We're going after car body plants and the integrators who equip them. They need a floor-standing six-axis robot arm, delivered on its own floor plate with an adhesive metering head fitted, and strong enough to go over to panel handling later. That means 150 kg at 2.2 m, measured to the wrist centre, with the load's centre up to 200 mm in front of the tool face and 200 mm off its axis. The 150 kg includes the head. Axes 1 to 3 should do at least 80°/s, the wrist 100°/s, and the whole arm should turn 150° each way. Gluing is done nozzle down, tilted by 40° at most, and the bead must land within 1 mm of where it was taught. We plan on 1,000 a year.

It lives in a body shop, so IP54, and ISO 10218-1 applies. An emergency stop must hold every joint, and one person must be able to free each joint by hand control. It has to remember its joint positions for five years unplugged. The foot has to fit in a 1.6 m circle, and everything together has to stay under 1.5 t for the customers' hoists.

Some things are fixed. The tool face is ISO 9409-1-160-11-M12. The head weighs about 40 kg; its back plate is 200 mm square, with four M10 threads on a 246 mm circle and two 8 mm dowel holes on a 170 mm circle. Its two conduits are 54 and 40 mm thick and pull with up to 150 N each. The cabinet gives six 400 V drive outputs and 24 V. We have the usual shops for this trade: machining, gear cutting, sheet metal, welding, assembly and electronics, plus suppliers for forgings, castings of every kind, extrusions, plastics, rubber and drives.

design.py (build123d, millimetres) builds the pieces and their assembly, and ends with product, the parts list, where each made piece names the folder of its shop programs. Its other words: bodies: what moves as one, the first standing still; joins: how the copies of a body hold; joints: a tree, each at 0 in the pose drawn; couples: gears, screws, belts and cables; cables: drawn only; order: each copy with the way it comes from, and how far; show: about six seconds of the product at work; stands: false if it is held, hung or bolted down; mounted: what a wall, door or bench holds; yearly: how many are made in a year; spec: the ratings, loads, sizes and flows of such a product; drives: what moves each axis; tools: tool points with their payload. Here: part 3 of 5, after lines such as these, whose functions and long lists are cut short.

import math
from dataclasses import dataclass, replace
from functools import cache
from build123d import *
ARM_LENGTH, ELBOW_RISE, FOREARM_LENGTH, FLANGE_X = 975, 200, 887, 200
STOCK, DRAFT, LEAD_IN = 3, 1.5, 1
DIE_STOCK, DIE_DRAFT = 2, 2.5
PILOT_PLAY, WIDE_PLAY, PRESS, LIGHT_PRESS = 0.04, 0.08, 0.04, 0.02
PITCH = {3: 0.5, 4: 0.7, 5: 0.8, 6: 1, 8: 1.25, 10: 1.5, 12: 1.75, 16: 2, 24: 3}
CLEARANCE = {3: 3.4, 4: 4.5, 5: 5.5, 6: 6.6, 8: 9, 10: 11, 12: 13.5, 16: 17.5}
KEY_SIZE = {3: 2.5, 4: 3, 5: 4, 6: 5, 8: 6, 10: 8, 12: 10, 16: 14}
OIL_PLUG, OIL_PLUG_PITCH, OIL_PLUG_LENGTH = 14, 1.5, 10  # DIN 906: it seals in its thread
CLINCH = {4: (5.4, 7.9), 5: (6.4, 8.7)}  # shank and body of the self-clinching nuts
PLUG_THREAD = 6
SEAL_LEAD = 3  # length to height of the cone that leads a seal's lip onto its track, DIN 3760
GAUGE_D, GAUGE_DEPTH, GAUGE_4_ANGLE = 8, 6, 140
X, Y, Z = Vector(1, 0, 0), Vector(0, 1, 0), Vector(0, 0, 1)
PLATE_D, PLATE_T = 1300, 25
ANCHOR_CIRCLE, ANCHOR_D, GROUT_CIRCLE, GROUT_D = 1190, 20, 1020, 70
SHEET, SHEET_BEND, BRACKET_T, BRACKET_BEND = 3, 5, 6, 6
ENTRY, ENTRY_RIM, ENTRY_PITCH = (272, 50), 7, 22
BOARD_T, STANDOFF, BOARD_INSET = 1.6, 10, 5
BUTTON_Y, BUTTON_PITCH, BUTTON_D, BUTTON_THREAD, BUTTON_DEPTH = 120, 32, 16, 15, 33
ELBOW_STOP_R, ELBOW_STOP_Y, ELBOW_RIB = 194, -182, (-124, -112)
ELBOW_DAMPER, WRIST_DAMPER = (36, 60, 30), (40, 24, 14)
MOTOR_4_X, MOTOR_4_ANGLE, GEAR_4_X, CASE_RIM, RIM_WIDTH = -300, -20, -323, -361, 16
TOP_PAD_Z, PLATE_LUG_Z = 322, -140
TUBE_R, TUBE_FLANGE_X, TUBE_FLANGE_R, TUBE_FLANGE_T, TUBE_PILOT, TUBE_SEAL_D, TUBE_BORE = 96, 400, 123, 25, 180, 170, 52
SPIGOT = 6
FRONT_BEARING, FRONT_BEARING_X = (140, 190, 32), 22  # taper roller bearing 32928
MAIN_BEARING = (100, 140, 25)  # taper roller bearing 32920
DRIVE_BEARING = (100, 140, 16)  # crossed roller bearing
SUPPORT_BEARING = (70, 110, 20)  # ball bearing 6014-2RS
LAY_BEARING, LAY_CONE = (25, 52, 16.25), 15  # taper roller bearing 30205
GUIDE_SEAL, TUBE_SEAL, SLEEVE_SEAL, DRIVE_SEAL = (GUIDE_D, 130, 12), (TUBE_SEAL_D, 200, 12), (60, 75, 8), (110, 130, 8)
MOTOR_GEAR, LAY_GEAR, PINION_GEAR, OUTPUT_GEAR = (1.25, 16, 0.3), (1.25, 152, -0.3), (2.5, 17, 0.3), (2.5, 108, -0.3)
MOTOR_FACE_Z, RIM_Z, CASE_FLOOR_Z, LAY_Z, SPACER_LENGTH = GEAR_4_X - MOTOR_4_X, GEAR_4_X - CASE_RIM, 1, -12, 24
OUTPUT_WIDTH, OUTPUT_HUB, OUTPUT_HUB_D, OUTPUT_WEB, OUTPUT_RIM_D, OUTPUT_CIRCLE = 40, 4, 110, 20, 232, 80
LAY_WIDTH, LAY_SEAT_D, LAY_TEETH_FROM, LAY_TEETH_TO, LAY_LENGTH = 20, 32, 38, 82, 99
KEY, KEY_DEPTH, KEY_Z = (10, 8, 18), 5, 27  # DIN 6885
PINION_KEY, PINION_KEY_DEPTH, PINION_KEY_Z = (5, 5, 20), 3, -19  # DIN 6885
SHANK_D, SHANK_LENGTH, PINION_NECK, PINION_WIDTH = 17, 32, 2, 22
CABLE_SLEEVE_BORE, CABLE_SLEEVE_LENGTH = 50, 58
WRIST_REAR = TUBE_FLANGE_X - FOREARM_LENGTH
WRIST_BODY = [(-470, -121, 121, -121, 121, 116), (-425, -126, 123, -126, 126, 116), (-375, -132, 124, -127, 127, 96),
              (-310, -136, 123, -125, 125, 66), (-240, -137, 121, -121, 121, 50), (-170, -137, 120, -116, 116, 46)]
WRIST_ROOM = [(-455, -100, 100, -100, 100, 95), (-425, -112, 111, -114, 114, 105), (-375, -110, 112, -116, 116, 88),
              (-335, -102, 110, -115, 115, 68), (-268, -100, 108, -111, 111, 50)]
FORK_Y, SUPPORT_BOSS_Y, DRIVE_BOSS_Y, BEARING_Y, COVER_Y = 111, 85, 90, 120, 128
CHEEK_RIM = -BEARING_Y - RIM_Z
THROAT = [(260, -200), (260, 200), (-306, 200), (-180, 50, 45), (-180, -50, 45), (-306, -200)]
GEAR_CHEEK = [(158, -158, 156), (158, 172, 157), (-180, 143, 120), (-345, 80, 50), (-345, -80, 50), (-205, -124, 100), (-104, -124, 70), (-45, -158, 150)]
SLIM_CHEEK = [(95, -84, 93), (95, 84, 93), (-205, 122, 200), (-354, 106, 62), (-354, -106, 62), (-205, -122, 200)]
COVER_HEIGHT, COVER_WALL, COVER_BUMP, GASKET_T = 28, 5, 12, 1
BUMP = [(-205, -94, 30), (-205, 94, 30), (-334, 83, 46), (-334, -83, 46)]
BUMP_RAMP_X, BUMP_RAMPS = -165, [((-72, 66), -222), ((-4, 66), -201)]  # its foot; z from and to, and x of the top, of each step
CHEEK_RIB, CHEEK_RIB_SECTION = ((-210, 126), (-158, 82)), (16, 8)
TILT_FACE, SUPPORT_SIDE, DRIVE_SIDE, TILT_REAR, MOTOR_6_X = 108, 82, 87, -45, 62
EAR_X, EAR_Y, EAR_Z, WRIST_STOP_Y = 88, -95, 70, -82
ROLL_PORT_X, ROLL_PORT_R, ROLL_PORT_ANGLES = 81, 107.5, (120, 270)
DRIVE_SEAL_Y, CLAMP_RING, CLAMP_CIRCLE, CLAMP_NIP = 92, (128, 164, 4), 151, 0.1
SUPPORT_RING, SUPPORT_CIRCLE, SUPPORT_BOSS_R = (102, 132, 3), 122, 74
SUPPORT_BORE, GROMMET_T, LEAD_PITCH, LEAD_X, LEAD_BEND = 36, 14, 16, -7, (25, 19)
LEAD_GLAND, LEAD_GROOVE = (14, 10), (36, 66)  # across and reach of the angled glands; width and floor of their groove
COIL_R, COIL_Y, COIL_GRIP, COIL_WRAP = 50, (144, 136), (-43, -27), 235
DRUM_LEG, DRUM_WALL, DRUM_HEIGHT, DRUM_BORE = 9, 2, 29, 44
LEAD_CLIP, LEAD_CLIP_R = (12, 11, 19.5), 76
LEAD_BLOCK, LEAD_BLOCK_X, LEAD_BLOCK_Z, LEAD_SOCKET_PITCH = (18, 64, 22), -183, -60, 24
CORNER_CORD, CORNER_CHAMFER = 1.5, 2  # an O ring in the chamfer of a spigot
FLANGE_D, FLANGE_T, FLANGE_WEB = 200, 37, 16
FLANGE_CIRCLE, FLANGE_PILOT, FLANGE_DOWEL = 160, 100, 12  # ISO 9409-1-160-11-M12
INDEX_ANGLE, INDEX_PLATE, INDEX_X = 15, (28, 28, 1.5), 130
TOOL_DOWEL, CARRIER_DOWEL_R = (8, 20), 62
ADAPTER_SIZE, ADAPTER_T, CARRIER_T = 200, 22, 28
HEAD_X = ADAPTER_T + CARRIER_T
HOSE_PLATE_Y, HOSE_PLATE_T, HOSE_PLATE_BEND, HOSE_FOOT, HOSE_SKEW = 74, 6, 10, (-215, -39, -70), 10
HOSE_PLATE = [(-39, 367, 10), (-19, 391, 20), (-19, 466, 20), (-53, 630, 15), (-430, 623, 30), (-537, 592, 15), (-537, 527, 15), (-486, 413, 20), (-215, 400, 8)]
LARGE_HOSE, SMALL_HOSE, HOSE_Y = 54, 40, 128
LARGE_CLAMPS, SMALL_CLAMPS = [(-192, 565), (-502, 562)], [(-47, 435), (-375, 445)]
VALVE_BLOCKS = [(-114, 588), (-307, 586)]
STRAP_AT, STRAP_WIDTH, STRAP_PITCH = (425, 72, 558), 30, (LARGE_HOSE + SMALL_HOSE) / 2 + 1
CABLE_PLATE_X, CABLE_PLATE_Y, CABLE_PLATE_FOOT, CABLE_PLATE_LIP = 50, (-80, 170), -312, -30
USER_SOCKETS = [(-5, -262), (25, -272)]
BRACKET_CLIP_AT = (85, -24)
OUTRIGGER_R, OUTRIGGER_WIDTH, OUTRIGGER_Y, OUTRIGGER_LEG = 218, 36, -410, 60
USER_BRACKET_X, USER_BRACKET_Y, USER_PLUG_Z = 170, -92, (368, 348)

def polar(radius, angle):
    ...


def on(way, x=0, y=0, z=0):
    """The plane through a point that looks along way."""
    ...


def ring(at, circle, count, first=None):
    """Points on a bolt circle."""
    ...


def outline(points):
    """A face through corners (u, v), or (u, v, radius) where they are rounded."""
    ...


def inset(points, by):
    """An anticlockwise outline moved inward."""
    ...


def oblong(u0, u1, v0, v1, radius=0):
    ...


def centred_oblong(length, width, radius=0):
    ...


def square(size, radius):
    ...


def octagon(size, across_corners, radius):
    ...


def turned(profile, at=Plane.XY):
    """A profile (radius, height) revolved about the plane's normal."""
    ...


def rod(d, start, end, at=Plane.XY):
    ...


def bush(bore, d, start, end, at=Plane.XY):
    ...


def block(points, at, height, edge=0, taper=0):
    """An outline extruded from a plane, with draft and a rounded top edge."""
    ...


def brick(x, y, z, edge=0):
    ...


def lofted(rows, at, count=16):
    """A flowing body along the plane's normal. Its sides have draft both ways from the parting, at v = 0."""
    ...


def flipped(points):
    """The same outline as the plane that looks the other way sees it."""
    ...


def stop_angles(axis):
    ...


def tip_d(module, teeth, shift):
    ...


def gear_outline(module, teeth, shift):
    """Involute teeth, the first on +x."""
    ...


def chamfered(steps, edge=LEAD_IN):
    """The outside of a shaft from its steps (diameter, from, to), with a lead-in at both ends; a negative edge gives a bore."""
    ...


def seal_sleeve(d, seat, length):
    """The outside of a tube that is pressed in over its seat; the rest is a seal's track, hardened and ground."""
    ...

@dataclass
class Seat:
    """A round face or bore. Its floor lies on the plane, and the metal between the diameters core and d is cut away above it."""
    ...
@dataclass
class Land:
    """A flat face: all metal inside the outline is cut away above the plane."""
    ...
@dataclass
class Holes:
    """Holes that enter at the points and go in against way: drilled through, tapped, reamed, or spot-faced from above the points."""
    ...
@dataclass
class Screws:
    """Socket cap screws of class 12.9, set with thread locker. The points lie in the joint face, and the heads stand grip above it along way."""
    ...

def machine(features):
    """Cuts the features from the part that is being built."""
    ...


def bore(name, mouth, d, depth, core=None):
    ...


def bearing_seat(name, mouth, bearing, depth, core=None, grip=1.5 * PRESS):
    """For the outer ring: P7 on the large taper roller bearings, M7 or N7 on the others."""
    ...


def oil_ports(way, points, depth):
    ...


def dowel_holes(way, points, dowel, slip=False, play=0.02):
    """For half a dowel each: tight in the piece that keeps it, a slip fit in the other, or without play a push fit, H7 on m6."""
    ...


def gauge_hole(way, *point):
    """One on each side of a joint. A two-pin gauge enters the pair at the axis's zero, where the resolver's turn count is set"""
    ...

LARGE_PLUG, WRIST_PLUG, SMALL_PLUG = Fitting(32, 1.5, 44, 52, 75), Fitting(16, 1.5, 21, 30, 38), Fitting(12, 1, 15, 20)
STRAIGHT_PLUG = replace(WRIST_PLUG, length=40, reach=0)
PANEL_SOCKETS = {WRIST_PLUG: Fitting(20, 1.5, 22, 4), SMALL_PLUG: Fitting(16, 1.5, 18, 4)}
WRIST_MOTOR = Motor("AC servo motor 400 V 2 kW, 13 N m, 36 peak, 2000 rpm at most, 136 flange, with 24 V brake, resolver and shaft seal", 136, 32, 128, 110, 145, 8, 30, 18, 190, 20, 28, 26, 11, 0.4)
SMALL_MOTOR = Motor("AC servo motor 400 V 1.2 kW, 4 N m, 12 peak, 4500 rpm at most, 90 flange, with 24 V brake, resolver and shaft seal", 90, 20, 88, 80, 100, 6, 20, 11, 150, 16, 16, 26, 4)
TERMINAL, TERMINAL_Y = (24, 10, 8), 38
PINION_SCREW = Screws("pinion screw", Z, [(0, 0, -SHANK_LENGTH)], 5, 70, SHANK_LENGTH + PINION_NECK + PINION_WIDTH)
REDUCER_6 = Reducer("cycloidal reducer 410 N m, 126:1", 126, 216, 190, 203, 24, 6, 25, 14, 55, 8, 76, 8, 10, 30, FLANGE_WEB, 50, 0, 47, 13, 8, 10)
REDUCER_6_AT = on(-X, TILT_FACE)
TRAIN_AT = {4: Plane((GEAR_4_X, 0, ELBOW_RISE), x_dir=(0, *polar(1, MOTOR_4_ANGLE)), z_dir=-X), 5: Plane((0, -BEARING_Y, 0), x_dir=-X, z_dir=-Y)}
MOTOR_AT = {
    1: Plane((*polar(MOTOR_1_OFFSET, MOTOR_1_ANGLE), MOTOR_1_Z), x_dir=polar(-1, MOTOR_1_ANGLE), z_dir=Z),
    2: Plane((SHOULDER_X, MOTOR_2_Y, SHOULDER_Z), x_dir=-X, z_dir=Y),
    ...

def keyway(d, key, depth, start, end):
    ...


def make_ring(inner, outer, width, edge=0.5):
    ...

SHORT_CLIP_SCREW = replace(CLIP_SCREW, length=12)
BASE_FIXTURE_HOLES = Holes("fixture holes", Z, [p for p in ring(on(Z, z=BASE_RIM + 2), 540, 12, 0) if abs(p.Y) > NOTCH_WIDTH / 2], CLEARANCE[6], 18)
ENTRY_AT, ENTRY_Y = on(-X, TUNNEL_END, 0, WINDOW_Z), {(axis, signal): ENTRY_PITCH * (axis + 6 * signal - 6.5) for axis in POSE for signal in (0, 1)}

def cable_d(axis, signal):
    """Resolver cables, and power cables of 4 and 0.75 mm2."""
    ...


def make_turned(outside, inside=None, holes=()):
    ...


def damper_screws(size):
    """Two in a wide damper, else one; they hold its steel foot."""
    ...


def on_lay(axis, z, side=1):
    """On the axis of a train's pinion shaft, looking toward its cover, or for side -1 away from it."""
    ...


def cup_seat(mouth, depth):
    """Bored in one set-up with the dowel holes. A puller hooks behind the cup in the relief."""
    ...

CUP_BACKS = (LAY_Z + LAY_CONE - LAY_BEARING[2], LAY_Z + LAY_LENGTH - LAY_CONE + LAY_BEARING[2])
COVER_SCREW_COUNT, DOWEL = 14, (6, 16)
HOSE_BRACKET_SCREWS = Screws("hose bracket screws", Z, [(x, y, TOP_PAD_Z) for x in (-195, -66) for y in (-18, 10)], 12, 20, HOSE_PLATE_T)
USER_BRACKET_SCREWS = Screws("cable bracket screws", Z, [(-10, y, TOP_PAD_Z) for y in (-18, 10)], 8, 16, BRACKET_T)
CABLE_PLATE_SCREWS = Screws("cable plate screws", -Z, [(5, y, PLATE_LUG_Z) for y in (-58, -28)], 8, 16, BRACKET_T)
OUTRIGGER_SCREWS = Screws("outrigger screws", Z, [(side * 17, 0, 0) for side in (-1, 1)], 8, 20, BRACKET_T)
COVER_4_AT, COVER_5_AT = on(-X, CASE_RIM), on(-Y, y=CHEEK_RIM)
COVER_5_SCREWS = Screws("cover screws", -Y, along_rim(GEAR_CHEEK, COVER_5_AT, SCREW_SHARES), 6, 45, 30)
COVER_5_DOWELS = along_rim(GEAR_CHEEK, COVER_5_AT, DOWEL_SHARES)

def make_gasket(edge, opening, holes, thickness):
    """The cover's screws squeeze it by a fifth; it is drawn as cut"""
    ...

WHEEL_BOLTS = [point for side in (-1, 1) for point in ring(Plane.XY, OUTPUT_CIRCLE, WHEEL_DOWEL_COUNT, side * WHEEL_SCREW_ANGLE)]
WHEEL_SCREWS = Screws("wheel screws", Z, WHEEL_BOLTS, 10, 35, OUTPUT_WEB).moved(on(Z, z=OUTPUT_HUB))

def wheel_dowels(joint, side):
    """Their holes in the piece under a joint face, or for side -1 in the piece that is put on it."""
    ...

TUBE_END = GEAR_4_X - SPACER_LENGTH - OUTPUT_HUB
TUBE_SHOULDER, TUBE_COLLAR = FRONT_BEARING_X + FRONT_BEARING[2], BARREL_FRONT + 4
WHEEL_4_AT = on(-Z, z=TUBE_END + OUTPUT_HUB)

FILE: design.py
WRIST_SCREWS = Screws("wrist screws", -Z, ring(on(Z, z=TUBE_FLANGE_X), 222, 12), 10, 50, TUBE_FLANGE_T)  # 2.5 d of thread in the aluminium
TUBE_HOLES = [WHEEL_SCREWS.moved(WHEEL_4_AT).tapped, wheel_dowels(WHEEL_4_AT.offset(OUTPUT_HUB), 1), WRIST_SCREWS.clear_from_joint,
              Holes("equipment threads", X, [(TUBE_R + 4, y, 250) for y in (-12, 12)], 6, 8, "tapped", PITCH[6]),
              gauge_hole(Vector(polar(1, GAUGE_4_ANGLE)), *polar(TUBE_R + 6, GAUGE_4_ANGLE), TUBE_COLLAR + 10)]
MAIN_JOURNAL, FRONT_JOURNAL, WHEEL_PILOT = MAIN_BEARING[0] + LIGHT_PRESS, FRONT_BEARING[0] + PRESS, MAIN_BEARING[0] - LIGHT_PRESS  # m5, n6 and g5
# The seal's track on the iron is ground but not hardened
# What is ground: diameter, from, to
TUBE_FITS = [(WHEEL_PILOT, TUBE_END + CORNER_CHAMFER, GEAR_4_X), (MAIN_JOURNAL, GEAR_4_X, -290), (FRONT_JOURNAL, 20, TUBE_SHOULDER),
             (TUBE_SEAL_D, TUBE_SHOULDER + SEAL_LEAD, TUBE_COLLAR)]
TUBE_STEPS = [(d / 2, z) for d, *ends in TUBE_FITS for z in ends]
TUBE_JOURNALS = [(WHEEL_PILOT / 2 - CORNER_CHAMFER, TUBE_END), *TUBE_STEPS[:4], (MAIN_JOURNAL / 2 + 1, -289), (64, 10), *TUBE_STEPS[4:6],
                 (TUBE_SEAL_D / 2 - 1, TUBE_SHOULDER), *TUBE_STEPS[6:]]
TUBE_FLANGE = [(TUBE_FLANGE_R, TUBE_FLANGE_X - TUBE_FLANGE_T), (TUBE_FLANGE_R, TUBE_FLANGE_X), ((TUBE_PILOT - WIDE_PLAY) / 2, TUBE_FLANGE_X),
               ((TUBE_PILOT - WIDE_PLAY) / 2, TUBE_FLANGE_X + SPIGOT - 2), (TUBE_PILOT / 2 - LEAD_IN, TUBE_FLANGE_X + SPIGOT - 1)]
TUBE_SKIN = [(TUBE_R + 6, TUBE_COLLAR), (TUBE_R + 6, 96, 4), (TUBE_R, 104, 8), (TUBE_R, 340, 30), (TUBE_R + 5, 362, 10), (TUBE_R + 5, TUBE_FLANGE_X - TUBE_FLANGE_T)]


def tube_shaft_rib():
    return block(oblong(-26, 26, 100, 350, 12), on(X, TUBE_R - 10), 14, 3, 6)


def tube_shaft_room():
    return turned([(0, TUBE_END - 50), (TUBE_BORE / 2, TUBE_END - 50), (TUBE_BORE / 2, -315), (38, -290), (54, 50, 20), (TUBE_R - 10, 112, 20),
                   (TUBE_R - 10, 350), (78, 375), (78, TUBE_FLANGE_X + 60), (0, TUBE_FLANGE_X + 60)])


def make_tube_shaft():
    with BuildPart() as shaft:
        add(turned([(0, TUBE_END), *TUBE_JOURNALS, *TUBE_SKIN, *TUBE_FLANGE, (0, TUBE_FLANGE[-1][1])]))
        add(tube_shaft_rib())
        add(tube_shaft_room(), mode=Mode.SUBTRACT)
        machine(TUBE_HOLES)
    return shaft.part


# ---------------------------------------------------------------- spur gears, shared by axes 4 and 5
OUTPUT_TOP, OUTPUT_FLOOR = OUTPUT_HUB + OUTPUT_WIDTH, OUTPUT_HUB + OUTPUT_WEB
OUTPUT_OUTSIDE = chamfered([(OUTPUT_HUB_D, 0, OUTPUT_HUB), (tip_d(*OUTPUT_GEAR), OUTPUT_HUB, OUTPUT_TOP)], 0)[1:-1]
OUTPUT_INSIDE = [(MAIN_BEARING[0] / 2 + 0.5, 0), (MAIN_BEARING[0] / 2, 0.5), (MAIN_BEARING[0] / 2, OUTPUT_HUB), (SLEEVE_SEAL[0] / 2, OUTPUT_HUB),
                 (SLEEVE_SEAL[0] / 2, OUTPUT_FLOOR), (OUTPUT_RIM_D / 2, OUTPUT_FLOOR), (OUTPUT_RIM_D / 2 + 4, OUTPUT_TOP)]
LAY_JOURNAL = LAY_BEARING[0] + LIGHT_PRESS  # m6
OUTPUT_HOLES = [WHEEL_SCREWS.clear_from_joint, wheel_dowels(on(Z, z=OUTPUT_HUB), -1)]
PINION_SHAFT_OUTSIDE = chamfered([(LAY_JOURNAL, 0, LAY_CONE), (LAY_SEAT_D + PRESS, LAY_CONE, LAY_TEETH_FROM), (tip_d(*PINION_GEAR), LAY_TEETH_FROM, LAY_TEETH_TO),
                                  (LAY_SEAT_D, LAY_TEETH_TO, LAY_LENGTH - LAY_CONE), (LAY_JOURNAL, LAY_LENGTH - LAY_CONE, LAY_LENGTH)])
PINION_SHANK = [*chamfered([(SHANK_D + LIGHT_PRESS, -SHANK_LENGTH, PINION_NECK)])[:2], ((SHANK_D + LIGHT_PRESS) / 2, PINION_NECK)]
KEY_AT, PINION_KEY_AT = on(X, LAY_SEAT_D / 2 - KEY_DEPTH, 0, KEY_Z), on(X, SHANK_D / 2 - PINION_KEY_DEPTH, 0, PINION_KEY_Z)


def make_key(width, height, length):
    with BuildPart() as key:
        with BuildSketch():
            SlotOverall(length, width, rotation=90)
        extrude(amount=height)
    return key.part


def make_output_wheel():
    with BuildPart() as wheel:
        extrude(Plane.XY.offset(OUTPUT_HUB) * gear_outline(*OUTPUT_GEAR), OUTPUT_WIDTH, dir=Z)
        add(rod(OUTPUT_HUB_D, 0, OUTPUT_HUB), clean=False)
        add(turned([(0, 0), *OUTPUT_INSIDE, (0, OUTPUT_TOP)]), mode=Mode.SUBTRACT, clean=False)
        machine(OUTPUT_HOLES)
    return wheel.part


def make_intermediate_wheel():
    with BuildPart() as wheel:
        extrude(gear_outline(*LAY_GEAR), LAY_WIDTH, dir=Z)
        add(turned([(0, 0), *chamfered([(LAY_SEAT_D, 0, LAY_WIDTH)], -0.5), (0, LAY_WIDTH)]), mode=Mode.SUBTRACT, clean=False)
        add(keyway(LAY_SEAT_D, KEY, KEY_DEPTH, 0, LAY_WIDTH), mode=Mode.SUBTRACT, clean=False)
    return wheel.part


def make_pinion_shaft():
    with BuildPart() as shaft:
        add(make_turned([(min(r, (LAY_SEAT_D + PRESS) / 2), z) for r, z in PINION_SHAFT_OUTSIDE if z != LAY_TEETH_FROM]))
        extrude(Plane.XY.offset(LAY_TEETH_FROM) * gear_outline(*PINION_GEAR), LAY_TEETH_TO - LAY_TEETH_FROM, dir=Z)
        add(KEY_AT * make_key(*KEY), mode=Mode.SUBTRACT)
    return shaft.part


def make_motor_pinion():
    """Its keyed shank goes chilled into the motor's shaft, which ends at z = 0, and a screw through it holds it on the bore's floor."""
    with BuildPart() as pinion:
        add(make_turned(PINION_SHANK))
        extrude(Plane.XY.offset(PINION_NECK) * gear_outline(*MOTOR_GEAR), PINION_WIDTH, dir=Z)
        add(PINION_KEY_AT * make_key(*PINION_KEY), mode=Mode.SUBTRACT)
        machine([PINION_SCREW.clear])
    return pinion.part


CABLE_SLEEVE = (seal_sleeve(SLEEVE_SEAL[0], OUTPUT_WEB, CABLE_SLEEVE_LENGTH), chamfered([(CABLE_SLEEVE_BORE, 0, CABLE_SLEEVE_LENGTH)], -LEAD_IN))
SPACER = (MAIN_BEARING[0] + 0.2, OUTPUT_HUB_D, SPACER_LENGTH)  # faced to measure, it preloads the bearings of axis 4, and nips that of axis 5


def make_preload_spacer():
    return make_ring(*SPACER)


def make_cable_sleeve():
    return make_turned(*CABLE_SLEEVE)


# ================================================================ wrist
TUBE_IN_WRIST = on(X, -FOREARM_LENGTH)
COVER_AT = on(Y, y=COVER_Y + GASKET_T)
WRIST_COVER_SCREWS = Screws("cover screws", Y, [(82, COVER_Y, 0), (-160, COVER_Y, 96), (-160, COVER_Y, -96)], 8, 20, 11)
# The crossed roller bearing in the stiff gear cheek takes the thrust and tilt of axis 5; the trunnion floats in the slim cheek's sealed bearing.
# A ring nips the outer ring of each, so that neither creeps or walks when the aluminium is warm
CLAMP_FACE = TRAIN_AT[5].offset(-CLAMP_NIP)
CLAMP_SCREWS = Screws("clamp ring screws", Z, ring(Plane.XY, CLAMP_CIRCLE, 12)[1:-1], 4, 16, CLAMP_RING[2] + CLAMP_NIP)  # none under the intermediate wheel
SUPPORT_FACE = on(Y, y=BEARING_Y - CLAMP_NIP)
SUPPORT_RING_SCREWS = Screws("clamp ring screws", Z, ring(Plane.XY, SUPPORT_CIRCLE, 6), 4, 16, SUPPORT_RING[2] + CLAMP_NIP)
LEAD_BLOCK_AT = on(Y, LEAD_BLOCK_X, COVER_Y, LEAD_BLOCK_Z)
LEAD_BLOCK_SCREWS = Screws("socket block screws", Z, [(3, side * (LEAD_BLOCK[1] / 2 - 5), 0) for side in (-1, 1)], 4, 20, 12)
LEAD_SOCKETS = [(on(-X, -LEAD_BLOCK[0] / 2, side * LEAD_SOCKET_PITCH / 2, LEAD_BLOCK[2] / 2), plug) for side, plug in ((1, STRAIGHT_PLUG), (-1, SMALL_PLUG))]
LEAD_CLIPS = [Plane((0, COVER_Y, side * LEAD_CLIP_R), x_dir=-X * side, z_dir=Y) for side in (1, -1)]
LEAD_CLIP_SCREWS = Screws("lead clip screws", Z, [(side * (LEAD_CLIP[0] / 2 + 4), LEAD_CLIP[1] / 2 + 2, 0) for side in (-1, 1)], 3, 8, 2)
WRIST_HOUSING_JIG_HOLES = [gauge_hole(-Z, 0, SUPPORT_BOSS_Y + 9, -SUPPORT_BOSS_R - 3)]
WRIST_HOUSING_FEATURES = [
    Land("gear cover face", COVER_5_AT, oblong(-420, 230, -230, 230, 30)),
    Seat("clamp ring face", CLAMP_FACE, CLAMP_RING[1] + 4, DRIVE_BEARING[1] - 2 * STOCK),
    bearing_seat("drive bearing seat", CLAMP_FACE, DRIVE_BEARING, DRIVE_BEARING[2] - CLAMP_NIP, grip=PRESS),
    bore("drive seal seat", on(-Y, y=DRIVE_BEARING[2] - BEARING_Y), DRIVE_SEAL[1], BEARING_Y - DRIVE_BEARING[2] - DRIVE_SEAL_Y),
    CLAMP_SCREWS.moved(CLAMP_FACE).tapped,
    *cup_seat(on_lay(5, CASE_FLOOR_Z), CASE_FLOOR_Z - CUP_BACKS[0]),
    COVER_5_SCREWS.tapped,
    dowel_holes(-Y, COVER_5_DOWELS, DOWEL),
    Land("cable cover face", on(Y, y=COVER_Y), oblong(-420, 170, -200, 200, 30)),
    Seat("clamp ring recess", SUPPORT_FACE, SUPPORT_RING[1] + 1, SUPPORT_BEARING[1] - 10, COVER_Y - BEARING_Y + CLAMP_NIP),
    bearing_seat("support bearing seat", SUPPORT_FACE, SUPPORT_BEARING, SUPPORT_BEARING[2] - CLAMP_NIP, SUPPORT_BEARING[1] - 10, PRESS),
    SUPPORT_RING_SCREWS.moved(SUPPORT_FACE).tapped,
    LEAD_BLOCK_SCREWS.moved(LEAD_BLOCK_AT).tapped,
    *[LEAD_CLIP_SCREWS.moved(at).tapped for at in LEAD_CLIPS],
    Land("motor 5 face", MOTOR_AT[5], square(WRIST_MOTOR.size + 3, 33)),
    bore("motor 5 pilot", MOTOR_AT[5], WRIST_MOTOR.pilot, 5, 60),
    WRIST_MOTOR.screws.moved(MOTOR_AT[5]).tapped,
    WRIST_COVER_SCREWS.tapped,
    Seat("tube face", on(-X, WRIST_REAR), 2 * TUBE_FLANGE_R + 10, TUBE_PILOT - 10),
    bore("tube pilot", on(-X, WRIST_REAR), TUBE_PILOT, SPIGOT, TUBE_PILOT - 10),
    WRIST_SCREWS.moved(TUBE_IN_WRIST).tapped,
]


def wrist_stop():
    """A wedge inside the gear cheek, round the pinion shaft's bearing. The dampers of axis 5 meet its two sides"""
    angle = stop_angles(5)[1]
    apex = -(EAR_Z + WRIST_DAMPER[2]) / math.sin(math.radians(angle))
    run, rise = polar(56, angle)
    return block([(apex, 0, 3), (apex + run, rise, 10), (-190, rise), (-190, -rise), (apex + run, -rise, 10)], on(-Y, y=WRIST_STOP_Y), FORK_Y + WRIST_STOP_Y + 1)


def cheek_rib():
    """It runs down the gear cheek's inside, along the throat."""
    start, end = (Vector(x, -FORK_Y - 1, z) for x, z in CHEEK_RIB)
    width, height = CHEEK_RIB_SECTION
    return block(oblong(0, round((end - start).length), -width / 2, width / 2, 7), Plane(start, end - start, Y), height + 1, 3, 10)

def fork_gap():
    with BuildPart() as gap:
        add(block(THROAT, on(-Y, y=FORK_Y), 2 * FORK_Y))
        add(turned([(0, DRIVE_BOSS_Y), (80, DRIVE_BOSS_Y, 4), (83, FORK_Y + 1), (0, FORK_Y + 1)], on(-Y)), mode=Mode.SUBTRACT)
        add(turned([(0, SUPPORT_BOSS_Y), (SUPPORT_BOSS_R, SUPPORT_BOSS_Y, 4), (SUPPORT_BOSS_R + 6, FORK_Y + 1), (0, FORK_Y + 1)], on(Y)), mode=Mode.SUBTRACT)
        add(brick((-250, -195), (-86, -14), (88, 140), 6))
        add(rod(22, 14, 86, on(-Y, -238, 0, 94)), mode=Mode.SUBTRACT)
    return gap.part


@cache
def wrist_housing_body():
    with BuildPart() as body:
        add(lofted(WRIST_BODY, on(X), 12))
        add(turned([(0, -STOCK), (TUBE_FLANGE_R + 2, -STOCK), (TUBE_FLANGE_R + 3, 24, 5), (TUBE_FLANGE_R - 8, 32), (0, 32)], on(X, WRIST_REAR)))
        add(block(flipped(GEAR_CHEEK), on(Y, y=CHEEK_RIM - STOCK), -CHEEK_RIM + STOCK - 92, 14))
        add(block(SLIM_CHEEK, on(-Y, y=COVER_Y + STOCK), 75, 14))
        add(block(oblong(-425, -362, 20, 90, 10), on(Z, z=70), 52, 6, 5))
        add(turned([(0, -8), (12, -8), (10, 6, 2), (0, 6)], Plane((WRIST_REAR + 13, *polar(TUBE_FLANGE_R + 1, 30)), x_dir=X, z_dir=(0, *polar(1, 30)))))
        add(fork_gap(), mode=Mode.SUBTRACT)
        add([wrist_stop(), cheek_rib()])
    return body.part


@cache
def wrist_housing_room():
    """Cable room, motor pocket and gear room"""
    seat, seal, step = DRIVE_BEARING[1] / 2 - STOCK, DRIVE_SEAL[1] / 2 - STOCK, BEARING_Y - DRIVE_BEARING[2] + STOCK
    with BuildPart() as room:
        add(lofted(WRIST_ROOM, on(X), 10))
        add(block(centred_oblong(WRIST_MOTOR.size + 24, 200, 20), MOTOR_AT[5].offset(-20), 20 + STOCK), mode=Mode.SUBTRACT)
        add(block(square(WRIST_MOTOR.size + 9, 36), MOTOR_AT[5].offset(STOCK), 244))
        add(rod(60, -30, 10, MOTOR_AT[5]))
        add(block(inset(flipped(GEAR_CHEEK), RIM_WIDTH), on(Y, y=CHEEK_RIM - 20), RIM_Z + 20 - CASE_FLOOR_Z, 3))
        add(rod(TUBE_PILOT - 10, -35, 40, on(X, WRIST_REAR)))
        add(turned([(0, 70), (seal, 70), (seal, step), (seat, step), (seat, 130), (0, 130)], on(-Y)))
        add(rod(SUPPORT_BEARING[1] - 10, 70, COVER_Y + 20, on(Y)))
    return room.part


def make_wrist_housing():
    with BuildPart() as housing:
        add(wrist_housing_body())
        add(wrist_housing_room(), mode=Mode.SUBTRACT)
        machine(WRIST_HOUSING_FEATURES + WRIST_HOUSING_JIG_HOLES)
    return housing.part


def make_bearing_clamp(inner, outer, thickness, screws):
    with BuildPart() as clamp:
        with BuildSketch():
            Circle(outer / 2)
            Circle(inner / 2, mode=Mode.SUBTRACT)
        extrude(amount=thickness)
        machine([screws.clear])
    return clamp.part


def make_clamp_ring():
    return make_bearing_clamp(*CLAMP_RING, CLAMP_SCREWS)


def make_support_clamp_ring():
    return make_bearing_clamp(*SUPPORT_RING, SUPPORT_RING_SCREWS)


WRIST_COVER_FEATURES = [Land("joint face", on(-Y, *COVER_AT.origin), square(900, 30), DIE_STOCK), WRIST_COVER_SCREWS.clear_from_joint, WRIST_COVER_SCREWS.spot(COVER_HEIGHT)]


def bump_ramp(sides, top, wall):
    with BuildPart() as ramp:
        add(block(flipped(oblong(-240, BUMP_RAMP_X + 30, sides[0] + wall, sides[1] - wall)), Plane.XY.offset(-1), COVER_BUMP, 0, 20))
        split(bisect_by=Plane((BUMP_RAMP_X, 0, 0), z_dir=(-COVER_BUMP, 0, top - BUMP_RAMP_X)))
    return COVER_AT.offset(COVER_HEIGHT - wall) * ramp.part


def wrist_cover_shell(wall):
    """The cover's outside, or with wall its inside."""
    foot = DIE_STOCK + bool(wall)
    with BuildPart() as shell:
        add(block(inset(SLIM_CHEEK, wall), COVER_AT.offset(-foot), COVER_HEIGHT + foot - wall, 24 - wall, 8))
        add(block(inset(BUMP, wall / 2), COVER_AT.offset(COVER_HEIGHT - wall - 4), COVER_BUMP + 4, 12 - wall, 42))
        add([bump_ramp(*ramp, wall) for ramp in BUMP_RAMPS])
    return shell.part


def wrist_cover_room():
    with BuildPart() as room:
        add(wrist_cover_shell(COVER_WALL))
        add([turned([(0, -4), (11, -4), (13, 40), (0, 40)], on(Y, *point)) for point in WRIST_COVER_SCREWS.points], mode=Mode.SUBTRACT)
    return room.part


def make_wrist_cover():
    with BuildPart() as cover:
        add(wrist_cover_shell(0))
        add(wrist_cover_room(), mode=Mode.SUBTRACT)
        machine(WRIST_COVER_FEATURES)
    return cover.part


GASKET_EDGE = [(64, 16, 6), (80, 24, 4), (56, 68, 45), (16, 87, 10), (-140, 102, 4), (-146, 80, 6), (-172, 80, 6), (-173, 107, 4), (-341, 94, 40)]
WRIST_GASKET = (SLIM_CHEEK, GASKET_EDGE + flipped(GASKET_EDGE), [(x, z, CLEARANCE[8]) for x, _, z in WRIST_COVER_SCREWS.points], GASKET_T)


def make_wrist_gasket():
    return make_gasket(*WRIST_GASKET)


# ---------------------------------------------------------------- tilt housing and trunnions
DRIVE_FOOT, SUPPORT_FOOT = DRIVE_SIDE - SPIGOT, SUPPORT_SIDE - SPIGOT
DRIVE_TRUNNION_LENGTH, SUPPORT_TRUNNION_LENGTH = BEARING_Y + SPACER_LENGTH + OUTPUT_HUB - DRIVE_FOOT, BEARING_Y + LEAD_IN - SUPPORT_FOOT
DRIVE_TRUNNION_AT, SUPPORT_TRUNNION_AT = TRAIN_AT[5].offset(DRIVE_FOOT - BEARING_Y), on(Y, y=SUPPORT_FOOT)
DRIVE_SCREWS = Screws("drive trunnion screws", Z, WHEEL_BOLTS, 10, 100, DRIVE_TRUNNION_LENGTH + OUTPUT_WEB)
TRUNNION_CIRCLE, DRUM_AT = 54, SUPPORT_TRUNNION_AT.offset(SUPPORT_TRUNNION_LENGTH)
SUPPORT_SCREWS = Screws("support trunnion screws", Z, ring(Plane.XY, TRUNNION_CIRCLE, 4), 8, 60, SUPPORT_TRUNNION_LENGTH)
DRUM_SCREWS = Screws("lead drum screws", Z, ring(Plane.XY, TRUNNION_CIRCLE, 4, 0)[:3], 4, 20, DRUM_LEG + DRUM_WALL)
SUPPORT_TRUNNION_HOLES = [SUPPORT_SCREWS.clear, DRUM_SCREWS.moved(on(Z, z=SUPPORT_TRUNNION_LENGTH)).tapped]
CASE_6_SCREWS = REDUCER_6.case_screws.moved(REDUCER_6_AT)
WRIST_DAMPERS = [on(Z * side, EAR_X, EAR_Y, side * EAR_Z) for side in (1, -1)]
ROLL_PORTS = [replace(oil_ports(Vector(0, *polar(1, angle)), [(ROLL_PORT_X, *polar(ROLL_PORT_R, angle))], 14), run_out=25, point=118) for angle in ROLL_PORT_ANGLES]
TILT_HOUSING_JIG_HOLES = [*ROLL_PORTS, *[damper_screws(WRIST_DAMPER).moved(at).tapped for at in WRIST_DAMPERS], gauge_hole(-Z, 0, SUPPORT_SIDE - 8, -62)]
TILT_HOUSING_FEATURES = [
    Seat("reducer 6 face", on(X, TILT_FACE), REDUCER_6.flange_d + 46, REDUCER_6.body_d - 18),
    bore("reducer 6 pilot", on(X, TILT_FACE), REDUCER_6.body_d, REDUCER_6.rear + 1, REDUCER_6.body_d - 18),
    CASE_6_SCREWS.tapped,
    Land("motor 6 face", MOTOR_AT[6], square(SMALL_MOTOR.size + 5, 26)),
    bore("motor 6 pilot", MOTOR_AT[6], SMALL_MOTOR.pilot, 5, 50),
    SMALL_MOTOR.screws.moved(MOTOR_AT[6]).tapped,
    bore("drive trunnion seat", on(-Y, y=-DRIVE_SIDE), DRIVE_BEARING[0], SPIGOT, 0),
    replace(DRIVE_SCREWS.moved(DRIVE_TRUNNION_AT).tapped, run_out=1.7),  # blind, for the screws' heads stand in oil
    wheel_dowels(DRIVE_TRUNNION_AT, 1),
    bore("support trunnion seat", on(Y, y=SUPPORT_SIDE), SUPPORT_BEARING[0], SPIGOT, SUPPORT_BORE),
    replace(SUPPORT_SCREWS.moved(SUPPORT_TRUNNION_AT).tapped, depth=25),
]


@cache
def tilt_housing_body():
    nose = REDUCER_6.flange_d / 2
    with BuildPart() as body:
        add(turned([(0, TILT_REAR), (74, TILT_REAR, 10), (nose - 6, 45, 80), (nose, 90, 20), (nose, TILT_FACE + STOCK), (0, TILT_FACE + STOCK)], on(X)))
        add(rod(124, -DRIVE_SIDE - 5, SUPPORT_SIDE + 5, on(Y)))
        add(brick((EAR_X - WRIST_DAMPER[0] / 2 - 2, TILT_FACE + STOCK - 1), (EAR_Y - WRIST_DAMPER[1] / 2, -70), (-EAR_Z, EAR_Z), 1.5))
        for way, side, radius in ((Y, SUPPORT_SIDE, 81), (-Y, DRIVE_SIDE, 83)):
            add(turned([(0, side), (radius, side, 4), (radius + 5, 120), (0, 120)], on(way)), mode=Mode.SUBTRACT)
    return body.part


@cache
def tilt_housing_room():
    """Oil room, and motor pocket with the groove for the glands and leads"""
    floor, wall = MOTOR_6_X + 20, REDUCER_6.body_d / 2 - 9
    with BuildPart() as room:
        add(turned([(0, 50), (25, 50), (25, floor), (60, floor), (68, floor + 6), (wall, floor + 6, 4), (wall, TILT_FACE + 30), (0, TILT_FACE + 30)], on(X)))
        add(block(square(SMALL_MOTOR.size + 22, 30), MOTOR_AT[6].offset(STOCK), 150, 0, -0.3))
        add(rod(SUPPORT_BORE, 40, SUPPORT_SIDE + 20, on(Y)))
        add(block(oblong(40, LEAD_GROOVE[1], -LEAD_GROOVE[0] / 2, LEAD_GROOVE[0] / 2, 9), on(-X, -4), 80, 0, -0.3))
    return room.part


def make_tilt_housing():
    with BuildPart() as housing:
        add(tilt_housing_body())
        add(tilt_housing_room(), mode=Mode.SUBTRACT)
        machine(TILT_HOUSING_FEATURES + TILT_HOUSING_JIG_HOLES)
    return housing.part


DRIVE_SHOULDER, DRIVE_COLLAR = BEARING_Y - DRIVE_BEARING[2] - DRIVE_FOOT, SPIGOT + 2
# What is ground: diameter, from, to
DRIVE_FITS = [(WHEEL_PILOT, 0, DRIVE_COLLAR), (DRIVE_SEAL[0], DRIVE_COLLAR, DRIVE_SHOULDER - SEAL_LEAD), (MAIN_JOURNAL, DRIVE_SHOULDER, BEARING_Y - DRIVE_FOOT),
              (WHEEL_PILOT, BEARING_Y - DRIVE_FOOT, DRIVE_TRUNNION_LENGTH)]
DRIVE_STEPS = chamfered(DRIVE_FITS, CORNER_CHAMFER)
DRIVE_TRUNNION_OUTSIDE = [*DRIVE_STEPS[:5], (DRIVE_SEAL[0] / 2 - 1, DRIVE_SHOULDER), *DRIVE_STEPS[5:]]
SUPPORT_TRUNNION_OUTSIDE = chamfered([(SUPPORT_BEARING[0] - LIGHT_PRESS, 0, SUPPORT_TRUNNION_LENGTH)])  # g6
SUPPORT_TRUNNION_INSIDE = chamfered([(SUPPORT_BORE, 0, SUPPORT_TRUNNION_LENGTH)], -2)
DRIVE_TRUNNION_HOLES = [replace(DRIVE_SCREWS.clear_from_joint, depth=DRIVE_TRUNNION_LENGTH), wheel_dowels(Plane.XY, -1), wheel_dowels(on(Z, z=DRIVE_TRUNNION_LENGTH), 1)]


def make_drive_trunnion():
    return make_turned(DRIVE_TRUNNION_OUTSIDE, holes=DRIVE_TRUNNION_HOLES)


def make_support_trunnion():
    return make_turned(SUPPORT_TRUNNION_OUTSIDE, SUPPORT_TRUNNION_INSIDE, SUPPORT_TRUNNION_HOLES)


def make_lead_drum():
    """It turns with the trunnion. Both leads of motor 6 are wedged between its wall and a short cheek, and coil round it"""
    floor, gap = DRUM_LEG + DRUM_WALL, cable_d(6, 0) - 0.6
    with BuildPart() as drum:
        add(bush(DRUM_BORE, 2 * (COIL_R + DRUM_WALL + 0.5) + gap, DRUM_LEG, floor))
        for r, start, end in ((COIL_R - gap / 2 - DRUM_WALL, COIL_GRIP[0], COIL_WRAP), (COIL_R + gap / 2, *COIL_GRIP)):
            with BuildSketch(Plane.XZ.rotated((0, 0, start))):
                Polygon((r, floor), (r + DRUM_WALL, floor), (r + DRUM_WALL - 0.25, DRUM_HEIGHT), (r + 0.25, DRUM_HEIGHT), align=None)
            revolve(revolution_arc=end - start)
            add([turned([(0, floor - 1), (1.3, floor - 1), (1, DRUM_HEIGHT), (0, DRUM_HEIGHT)], on(Z, *polar(r + DRUM_WALL / 2, angle))) for angle in (start, end)])
        add([turned([(0, 0), (4.2, 0), (4.5, DRUM_LEG), (0, DRUM_LEG)], Plane(point)) for point in DRUM_SCREWS.points])
        hole = DRUM_SCREWS.clear.d / 2
        add([turned([(0, 0), (hole + 0.15, 0), (hole, floor), (0, floor)], Plane(point)) for point in DRUM_SCREWS.points], mode=Mode.SUBTRACT)
    return drum.part


# ---------------------------------------------------------------- tool flange and adapters; z = 0 is the flange's face
FLANGE_AT = on(X, FLANGE_X)
DOWEL_PLACE, *FLANGE_THREADS = ring(Plane.XY, FLANGE_CIRCLE, 12, 90)
CARRIER_6_SCREWS = REDUCER_6.carrier_screws.moved(on(-Z, z=TILT_FACE - FLANGE_X))
ADAPTER_SCREWS = Screws("flange screws", Z, FLANGE_THREADS[::2], 12, 25, 9)
CARRIER_PLATE_SCREWS = Screws("carrier plate screws", Z, ring(on(Z, z=ADAPTER_T), 120, 4), 10, 35, 16)
HEAD_SCREWS = Screws("head screws", -Z, ring(on(Z, z=HEAD_X), 246, 4), 10, 45, CARRIER_T)
FLANGE_OUTSIDE = chamfered([(FLANGE_D, -FLANGE_T, 0)], 2)
FLANGE_INSIDE = chamfered([(REDUCER_6.spigot_d, -FLANGE_T, FLANGE_WEB - FLANGE_T), (FLANGE_PILOT, FLANGE_WEB - FLANGE_T, 0)], -LEAD_IN)
# Dowels clock the flange on the reducer, the carrier plate on the adapter and the head on the carrier plate
CLOCK_DOWELS, ADAPTER_DOWELS, HEAD_DOWELS = [Vector(0, CARRIER_DOWEL_R, -FLANGE_T)], ring(on(Z, z=ADAPTER_T), 160, 2, 30), ring(on(Z, z=HEAD_X), 170, 2, 90)
FLANGE_HOLES = [CARRIER_6_SCREWS.clear, replace(ADAPTER_SCREWS.tapped, points=FLANGE_THREADS), Holes("dowel", Z, [DOWEL_PLACE], FLANGE_DOWEL, FLANGE_DOWEL, "reamed"),
                dowel_holes(-Z, CLOCK_DOWELS, TOOL_DOWEL, slip=True), gauge_hole(Vector(polar(1, INDEX_ANGLE)), *polar(FLANGE_D / 2, INDEX_ANGLE), 10 - FLANGE_T)]
ADAPTER_OUTLINE, CARRIER_OUTLINE = octagon(ADAPTER_SIZE, ADAPTER_SIZE - 10, 4), square(ADAPTER_SIZE, 4)
ADAPTER_HOLES = [ADAPTER_SCREWS.spot(ADAPTER_T - ADAPTER_SCREWS.grip + 1), ADAPTER_SCREWS.clear, replace(CARRIER_PLATE_SCREWS.tapped, depth=ADAPTER_T + 3),
                 dowel_holes(Z, ADAPTER_DOWELS, TOOL_DOWEL), Holes("dowel", -Z, [DOWEL_PLACE], FLANGE_DOWEL + 0.02, FLANGE_DOWEL + 1, "reamed")]
CARRIER_HOLES = [CARRIER_PLATE_SCREWS.spot(CARRIER_T - CARRIER_PLATE_SCREWS.grip + 1), CARRIER_PLATE_SCREWS.clear, HEAD_SCREWS.clear_from_joint,
                 dowel_holes(Z, HEAD_DOWELS, TOOL_DOWEL), dowel_holes(-Z, ADAPTER_DOWELS, TOOL_DOWEL, slip=True)]
ADAPTER_EDGE_THREAD, CARRIER_EDGE_THREAD = (Holes("equipment thread", X, [(ADAPTER_SIZE / 2, 0, z + 13)], 6, 14, "tapped", PITCH[6]) for z in (0, ADAPTER_T))


def make_tool_flange():
    return make_turned(FLANGE_OUTSIDE, FLANGE_INSIDE, FLANGE_HOLES)


def make_flange_adapter():
    with BuildPart() as adapter:
        extrude(outline(ADAPTER_OUTLINE), ADAPTER_T)
        add(rod(FLANGE_PILOT - WIDE_PLAY, -SPIGOT, 0))
        chamfer(adapter.edges().sort_by(Axis.Z)[0], LEAD_IN)
        machine([*ADAPTER_HOLES, ADAPTER_EDGE_THREAD])
    return adapter.part


def make_carrier_plate():
    with BuildPart() as plate:
        extrude(Plane.XY.offset(ADAPTER_T) * outline(CARRIER_OUTLINE), CARRIER_T)
        machine([*CARRIER_HOLES, CARRIER_EDGE_THREAD])
    return plate.part


# ================================================================ brackets of the dress pack
def clamp_screws(hose):
    return Screws("clamp screws", -Z, [(0, side * hose / 2, 0) for side in (-1, 1)], 6, 20, HOSE_PLATE_T)


def on_hose_plate(x, z):
    return on(Y, x, HOSE_PLATE_Y, z)


CLAMPS = [(hose, on_hose_plate(*p)) for hose, places in ((LARGE_HOSE, LARGE_CLAMPS), (SMALL_HOSE, SMALL_CLAMPS)) for p in places]
VALVE_SCREWS = Screws("valve screws", -Z, [(side * 40, 0, 0) for side in (-1, 1)], 6, 20, HOSE_PLATE_T)
HOSE_PLATE_SCREWS = [*(clamp_screws(hose).moved(at) for hose, at in CLAMPS), *(VALVE_SCREWS.moved(on_hose_plate(*p)) for p in VALVE_BLOCKS)]
HOSE_FOOT_HOLES = HOSE_BRACKET_SCREWS.moved(Plane.XY.rotated((0, 0, HOSE_SKEW))).clear  # the bracket's tail stands out to the left, and so passes the frame
BRACKET_CLIP = Plane((*BRACKET_CLIP_AT, TOP_PAD_Z + BRACKET_T), x_dir=Y, z_dir=Z)
BRACKET_THREADS = [SHORT_CLIP_SCREW.moved(BRACKET_CLIP).tapped]
CABLE_PLATE_OPENINGS = [(-28, -212, 34, 50, 4), (78, -192, 42, 42, 20), (102, -248, 26, 56, 4), (146, -232, 24, 24, 11)]  # y, z, width, height, radius
CABLE_TIE_HOLE = Holes("tie hole", X, [(CABLE_PLATE_X, 28, -168)], 6.6, BRACKET_T)
USER_SOCKET_THREADS = Holes("user sockets", X, [(CABLE_PLATE_X, *p) for p in USER_SOCKETS], SMALL_PLUG.thread, BRACKET_T + 3, "tapped", SMALL_PLUG.pitch)
USER_PLUG_THREADS = Holes("user sockets", Y, [(USER_BRACKET_X, USER_BRACKET_Y + BRACKET_T, z) for z in USER_PLUG_Z], SMALL_PLUG.thread, BRACKET_T + 3, "tapped", SMALL_PLUG.pitch)
USER_TAB_WIDTH, USER_TAB_TOP = 44, 384
USER_BRACKET_FOOT = [(USER_BRACKET_X + USER_TAB_WIDTH / 2, -30, 10), (10, 26, 10), (-26, 26, 6), (-26, -34, 6), (10, -34, 10), (USER_BRACKET_X - USER_TAB_WIDTH / 2, -66, 6)]
OUTRIGGER_ENDS = (-ELBOW_DAMPER[1] / 2, ELBOW_STOP_Y - OUTRIGGER_Y)
OUTRIGGER_CLIP = Plane((OUTRIGGER_ENDS[1], 0, 15 - OUTRIGGER_LEG), Z, X)
OUTRIGGER_THREAD = SHORT_CLIP_SCREW.moved(OUTRIGGER_CLIP).tapped


def fold(at, width, thickness, radius):
    """A right-angle bend. The plane's origin is its outer corner, the legs run along its x and y, the bend line along its normal."""
    outer = radius + thickness
    with BuildPart() as bend:
        with BuildSketch(at):
            with Locations((outer, outer)):
                Circle(outer)
                Circle(radius, mode=Mode.SUBTRACT)
            Rectangle(outer, outer, align=Align.MIN, mode=Mode.INTERSECT)
        extrude(amount=width)
    return bend.part


def make_hose_bracket():
    rear, front, toe = HOSE_FOOT
    outer = HOSE_PLATE_BEND + HOSE_PLATE_T
    with BuildPart() as bracket:
        extrude(on(-Y, y=HOSE_PLATE_Y) * outline([(rear, TOP_PAD_Z + outer), (front, TOP_PAD_Z + outer), *HOSE_PLATE]), HOSE_PLATE_T, dir=-Y)
        add(fold(Plane((front, HOSE_PLATE_Y, TOP_PAD_Z), x_dir=-Y, z_dir=-X), front - rear, HOSE_PLATE_T, HOSE_PLATE_BEND))
        add(brick((rear, front), (toe, HOSE_PLATE_Y - outer), (TOP_PAD_Z, TOP_PAD_Z + HOSE_PLATE_T)))
        machine([HOSE_FOOT_HOLES, *(screws.clear for screws in HOSE_PLATE_SCREWS)])
    return bracket.part


def make_cable_plate():
    outer = BRACKET_BEND + BRACKET_T
    with BuildPart() as plate:
        add(brick((CABLE_PLATE_X - BRACKET_T, CABLE_PLATE_X), CABLE_PLATE_Y, (CABLE_PLATE_FOOT, PLATE_LUG_Z - outer)))
        add(fold(Plane((CABLE_PLATE_X, CABLE_PLATE_Y[0], PLATE_LUG_Z), x_dir=-Z, z_dir=Y), CABLE_PLATE_Y[1] - CABLE_PLATE_Y[0], BRACKET_T, BRACKET_BEND))
        add(brick((CABLE_PLATE_LIP, CABLE_PLATE_X - outer), CABLE_PLATE_Y, (PLATE_LUG_Z - BRACKET_T, PLATE_LUG_Z)))
        with BuildSketch(on(X, CABLE_PLATE_X)):
            for y, z, *size in CABLE_PLATE_OPENINGS:
                with Locations((y, z)):
                    RectangleRounded(*size)
        extrude(amount=-BRACKET_T, mode=Mode.SUBTRACT)
        machine([CABLE_PLATE_SCREWS.clear, CABLE_TIE_HOLE, USER_SOCKET_THREADS])
    return plate.part


def make_cable_bracket():
    outer, left, right = BRACKET_BEND + BRACKET_T, USER_BRACKET_X - USER_TAB_WIDTH / 2, USER_BRACKET_X + USER_TAB_WIDTH / 2
    with BuildPart() as bracket:
        extrude(on(Z, z=TOP_PAD_Z) * outline([(left, USER_BRACKET_Y + outer), (right, USER_BRACKET_Y + outer), *USER_BRACKET_FOOT]), BRACKET_T, dir=Z)
        add(fold(on(X, left, USER_BRACKET_Y, TOP_PAD_Z), USER_TAB_WIDTH, BRACKET_T, BRACKET_BEND))
        add(brick((left, right), (USER_BRACKET_Y, USER_BRACKET_Y + BRACKET_T), (TOP_PAD_Z + outer, USER_TAB_TOP)))
        machine([USER_BRACKET_SCREWS.clear, USER_PLUG_THREADS, *BRACKET_THREADS])
    return bracket.part


def make_harness_outrigger():
    """It reaches from the elbow drum past the lower arm; its leg turns toward axis 3, and carries a clip"""
    (start, end), outer, half = OUTRIGGER_ENDS, BRACKET_BEND + BRACKET_T, OUTRIGGER_WIDTH / 2
    with BuildPart() as outrigger:
        add(brick((start, end - outer), (-half, half), (0, BRACKET_T)))
        add(fold(Plane((end, -half, BRACKET_T), x_dir=-Z, z_dir=Y), OUTRIGGER_WIDTH, BRACKET_T, BRACKET_BEND))
        add(brick((end - BRACKET_T, end), (-half, half), (-OUTRIGGER_LEG, -BRACKET_BEND)))
        machine([OUTRIGGER_SCREWS.clear, OUTRIGGER_THREAD])
    return outrigger.part


# ================================================================ standard parts
def make_cap_screw(m, length):
    head = {3: 5.5, 4: 7, 5: 8.5, 6: 10, 8: 13, 10: 16}.get(m, 1.5 * m) / 2
    with BuildPart() as screw:
        add(turned([(0, -length), (m / 2, -length), (m / 2, 0), (head, 0), (head, 0.9 * m), (head - 0.1 * m, m), (0, m)]))
        with BuildSketch(Plane.XY.offset(m)):
            RegularPolygon(KEY_SIZE[m] / 2, 6, major_radius=False)
        extrude(amount=-0.55 * m, mode=Mode.SUBTRACT)
    return screw.part


FOOT_BOLT_LENGTH, FOOT_WASHER = 100, (25, 44, 4)


def make_foot_bolt():
    with BuildPart() as bolt:
        with BuildSketch():
            RegularPolygon(18, 6, major_radius=False)
        extrude(amount=15)
        add(turned([(0, 0), (22, 0), (22, 12.5), (17.5, 15), (0, 15)]), mode=Mode.INTERSECT)
        add(rod(24, -FOOT_BOLT_LENGTH, 0))
    return bolt.part


def make_floor_anchor():
    """Stud, washer and nut; the 170 of it that are bonded in the floor are left off"""
    with BuildPart() as anchor:
        add(rod(ANCHOR_D, -PLATE_T, 36))
        add(rod(60, 0, 4))
        with BuildSketch():
            RegularPolygon(15, 6, major_radius=False)
        extrude(amount=22)
    return anchor.part


def make_taper_ring(bearing, inner):
    """The outer ring's back lies on z = 0; the inner ring carries the rollers."""
    r0, r1, width = bearing[0] / 2, bearing[1] / 2, bearing[2]
    rib, low, high = (r0 + share * (r1 - r0) for share in (0.4, 0.7, 0.88))
    cup = round(0.79 * width)
    if inner:
        profile = [(r0, 1.25), (low - 0.05, 1.25), (high - 0.05, cup), (rib, width - 2), (rib, width), (r0 + 1, width), (r0, width - 1)]
    else:
        profile = [(low, 0), (r1 - 1, 0), (r1, 1), (r1, cup), (high, cup), (low, 1.25)]
    with BuildPart() as race:
        revolve(Plane.XZ * outline(profile), Axis.Z)
    return race.part


def make_bearing_ring(bearing, inner):
    """The rolling elements are drawn as one ridge on the inner ring, which runs in the outer ring's groove"""
    r0, r1, width = bearing[0] / 2, bearing[1] / 2, bearing[2]
    middle, ridge = (r0 + r1) / 2 - 0.05 * inner, width / 4
    race = [(middle, 0), (middle, ridge), (middle + ridge, width / 2), (middle, width - ridge), (middle, width)]
    return make_turned(race, chamfered([(2 * r0, 0, width)], -0.5)) if inner else make_turned(chamfered([(2 * r1, 0, width)], 0.5), race)


def make_lip_seal(shaft, outer, width):
    """The air side lies on z = 0."""
    r0, r1 = shaft / 2, outer / 2
    with BuildPart() as seal:
        revolve(Plane.XZ * outline([(r0 + 1, 0), (r1, 0), (r1, width), (r1 - 2, width), (r1 - 2, 2), (r0 + 3, 2), (r0 + 3, width - 1), (r0, width - 1), (r0, width - 3)]), Axis.Z)
    return seal.part


def make_oil_plug():
    with BuildPart() as plug:
        add(rod(OIL_PLUG, -OIL_PLUG_LENGTH, 0))
        with BuildSketch():
            RegularPolygon(3.5, 6, major_radius=False)
        extrude(amount=-5, mode=Mode.SUBTRACT)
    return plug.part


def make_clinch_nut(m):
    shank, body = CLINCH[m]
    return make_turned([(shank / 2, -0.9), (shank / 2, 0), (body / 2, 0), (body / 2, 2)], [(m / 2, -0.9), (m / 2, 2)])


def make_fitting(fitting):
    thread, r, length = fitting.thread / 2, fitting.body / 2, fitting.length
    top = [(r, length, r / 4)] if fitting.reach else [(r, length / 2), (r - 1, length / 2), (r - 2, length)]
    with BuildPart() as plug:
        add(turned([(0, -PLUG_THREAD), (thread, -PLUG_THREAD), (thread, 0), (r, 0), *top, (0, length)]))
        if fitting.reach:
            add(turned([(0, -fitting.reach), (r - 1, -fitting.reach), (r - 1, -r), (0.6 * r, 0), (0, 0)], fitting.mouth))
    return plug.part


def make_panel_socket(plug, contacts):
    """It is screwed into a motor's cover, and takes the plug's thread. Its contact insert has a keyway."""
    socket, floor = PANEL_SOCKETS[plug], PANEL_SOCKETS[plug].length - PLUG_THREAD - 1
    with BuildPart() as body:
        with BuildSketch():
            RegularPolygon(socket.body / 2, 6, major_radius=False)
        extrude(amount=socket.length)
        add(rod(socket.thread, -PLUG_THREAD, 0))
        add(rod(plug.thread, floor, socket.length), mode=Mode.SUBTRACT)
        with BuildSketch(Plane.XY.offset(floor)):
            with PolarLocations(plug.thread / 4, contacts):
                Circle(0.6)
            with Locations((0, plug.thread / 2 - 1.2)):
                Rectangle(2, 1.5)
        extrude(amount=-2, mode=Mode.SUBTRACT)
    return body.part


def make_motor_terminal():
    """A keyed header on the motor's end shield, with the plug of a socket's leads in it."""
    length, width, height = TERMINAL
    return make_solid(block(centred_oblong(length, width, 1), Plane.XY, height), block(centred_oblong(length / 4, width - 2), Plane.XY, height + 1.5))


def make_lead_block():
    """The two sockets in which the leads of motor 6 end are clipped into it once they have passed the trunnion."""
    with BuildPart() as holder:
        add(block(centred_oblong(*LEAD_BLOCK[:2], 2), Plane.XY, LEAD_BLOCK[2]))
        machine([LEAD_BLOCK_SCREWS.spot(LEAD_BLOCK[2]), LEAD_BLOCK_SCREWS.clear, *(plug.socket(at) for at, plug in LEAD_SOCKETS)])
    return holder.part


def make_lead_clip():
    """It grips both leads of motor 6, one above the other; they are pushed in through its slit."""
    length, width, height = LEAD_CLIP
    with BuildPart() as clip:
        add(block(oblong(-length / 2 - 7, length / 2 + 7, -width / 2, width / 2 + 5, 3), Plane.XY, LEAD_CLIP_SCREWS.grip))
        add(block(centred_oblong(length, width, 1.5), Plane.XY, height, 1.2))
        with BuildSketch(Plane.YZ):
            for signal, y in enumerate(COIL_Y):
                with Locations((0, y - COVER_Y)):
                    Circle(cable_d(6, signal) / 2)
                    Rectangle(cable_d(6, signal) - 2, height, align=(Align.CENTER, Align.MIN))
        extrude(amount=length, both=True, mode=Mode.SUBTRACT)
        machine([LEAD_CLIP_SCREWS.clear])
    return clip.part


def make_lead_grommet():
    with BuildPart() as grommet:
        with BuildSketch():
            Circle(SUPPORT_BORE / 2 + PRESS)
            for signal, side in enumerate((1, -1)):
                with Locations((LEAD_X, side * LEAD_PITCH / 2)):
                    Circle(cable_d(6, signal) / 2, mode=Mode.SUBTRACT)
        extrude(amount=GROMMET_T)
    return grommet.part


def make_cable_entry():
    """A split insert that seals the harness in the box's front wall."""
    with BuildPart() as entry:
        with BuildSketch():
            RectangleRounded(ENTRY[0] + 2 * ENTRY_RIM, ENTRY[1] + 2 * ENTRY_RIM, 10 + ENTRY_RIM)
        extrude(amount=-10)
        with BuildSketch():
            RectangleRounded(*ENTRY, 10)
        extrude(amount=2 * SHEET)
        for lead, y in ENTRY_Y.items():
            with Locations((y, 0)):
                Hole(cable_d(*lead) / 2)
    return entry.part


def make_button_body():
    r = BUTTON_D / 2
    with BuildPart() as body:
        add(turned([(0, 7 - BUTTON_DEPTH), (r - 1, 7 - BUTTON_DEPTH), (r - 1, -BUTTON_THREAD), (r, -BUTTON_THREAD), (r, 0), (r + 1, 0), (r + 1, 2, 0.8), (r - 2, 2), (r - 2, -3), (0, -3)]))
        with BuildSketch(Plane.XY.offset(-BUTTON_DEPTH)):
            with GridLocations(4, 0, 3, 1):
                Rectangle(0.5, 2.8)
        extrude(amount=7)
    return body.part


def make_button_cap():
    return make_turned(chamfered([(BUTTON_D - 4.1, -0.5, 2.3)], 0.3))


def make_button_nut():
    with BuildPart() as nut:
        with BuildSketch():
            RegularPolygon(9.5, 6, major_radius=False)
            Circle(BUTTON_D / 2, mode=Mode.SUBTRACT)
        extrude(amount=-3)
    return nut.part


def make_index_plate():
    """Curved to the reducer's body. Its tick meets the hole in the tool flange's rim at the zero of axis 6."""
    (length, width, thickness), r = INDEX_PLATE, REDUCER_6.body_d / 2
    with BuildPart() as plate:
        with BuildSketch():
            Circle(r + thickness)
            Circle(r, mode=Mode.SUBTRACT)
            with Locations((r + thickness, 0)):
                Rectangle(width, width, mode=Mode.INTERSECT)
                Rectangle(1, 1, mode=Mode.SUBTRACT)
        extrude(amount=length)
    return plate.part


def make_conduit_strap():
    """Round both conduits; the large one passes through its origin."""
    with BuildPart() as strap:
        with BuildSketch():
            for grow, mode in ((2, Mode.ADD), (0, Mode.SUBTRACT)):
                Circle(LARGE_HOSE / 2 + grow, mode=mode)
                with Locations((0, -STRAP_PITCH)):
                    Circle(SMALL_HOSE / 2 + grow, mode=mode)
                Rectangle(SMALL_HOSE - 2 + 2 * grow, STRAP_PITCH, align=(Align.CENTER, Align.MAX), mode=mode)
        extrude(amount=STRAP_WIDTH / 2, both=True)
    return strap.part

def make_dowel(d, length):
    return make_turned(chamfered([(d, 0, length)], 0.6))


def make_hole_plug():
    return make_turned(chamfered([(BASE_FIXTURE_HOLES.d + 4 * PRESS, -9, 0), (BASE_FIXTURE_HOLES.d + 2.4, 0, 1)], 0.6))


def make_standoff():
    with BuildPart() as standoff:
        with BuildSketch():
            RegularPolygon(2.75, 6, major_radius=False)
            Circle(1.5, mode=Mode.SUBTRACT)
        extrude(amount=STANDOFF)
    return standoff.part


def make_damper(size):
    with BuildPart() as damper:
        add(block(centred_oblong(*size[:2], 5), Plane.XY, size[2], 2, 2))
        machine([damper_screws(size).spot(size[2]), damper_screws(size).clear])
    return damper.part
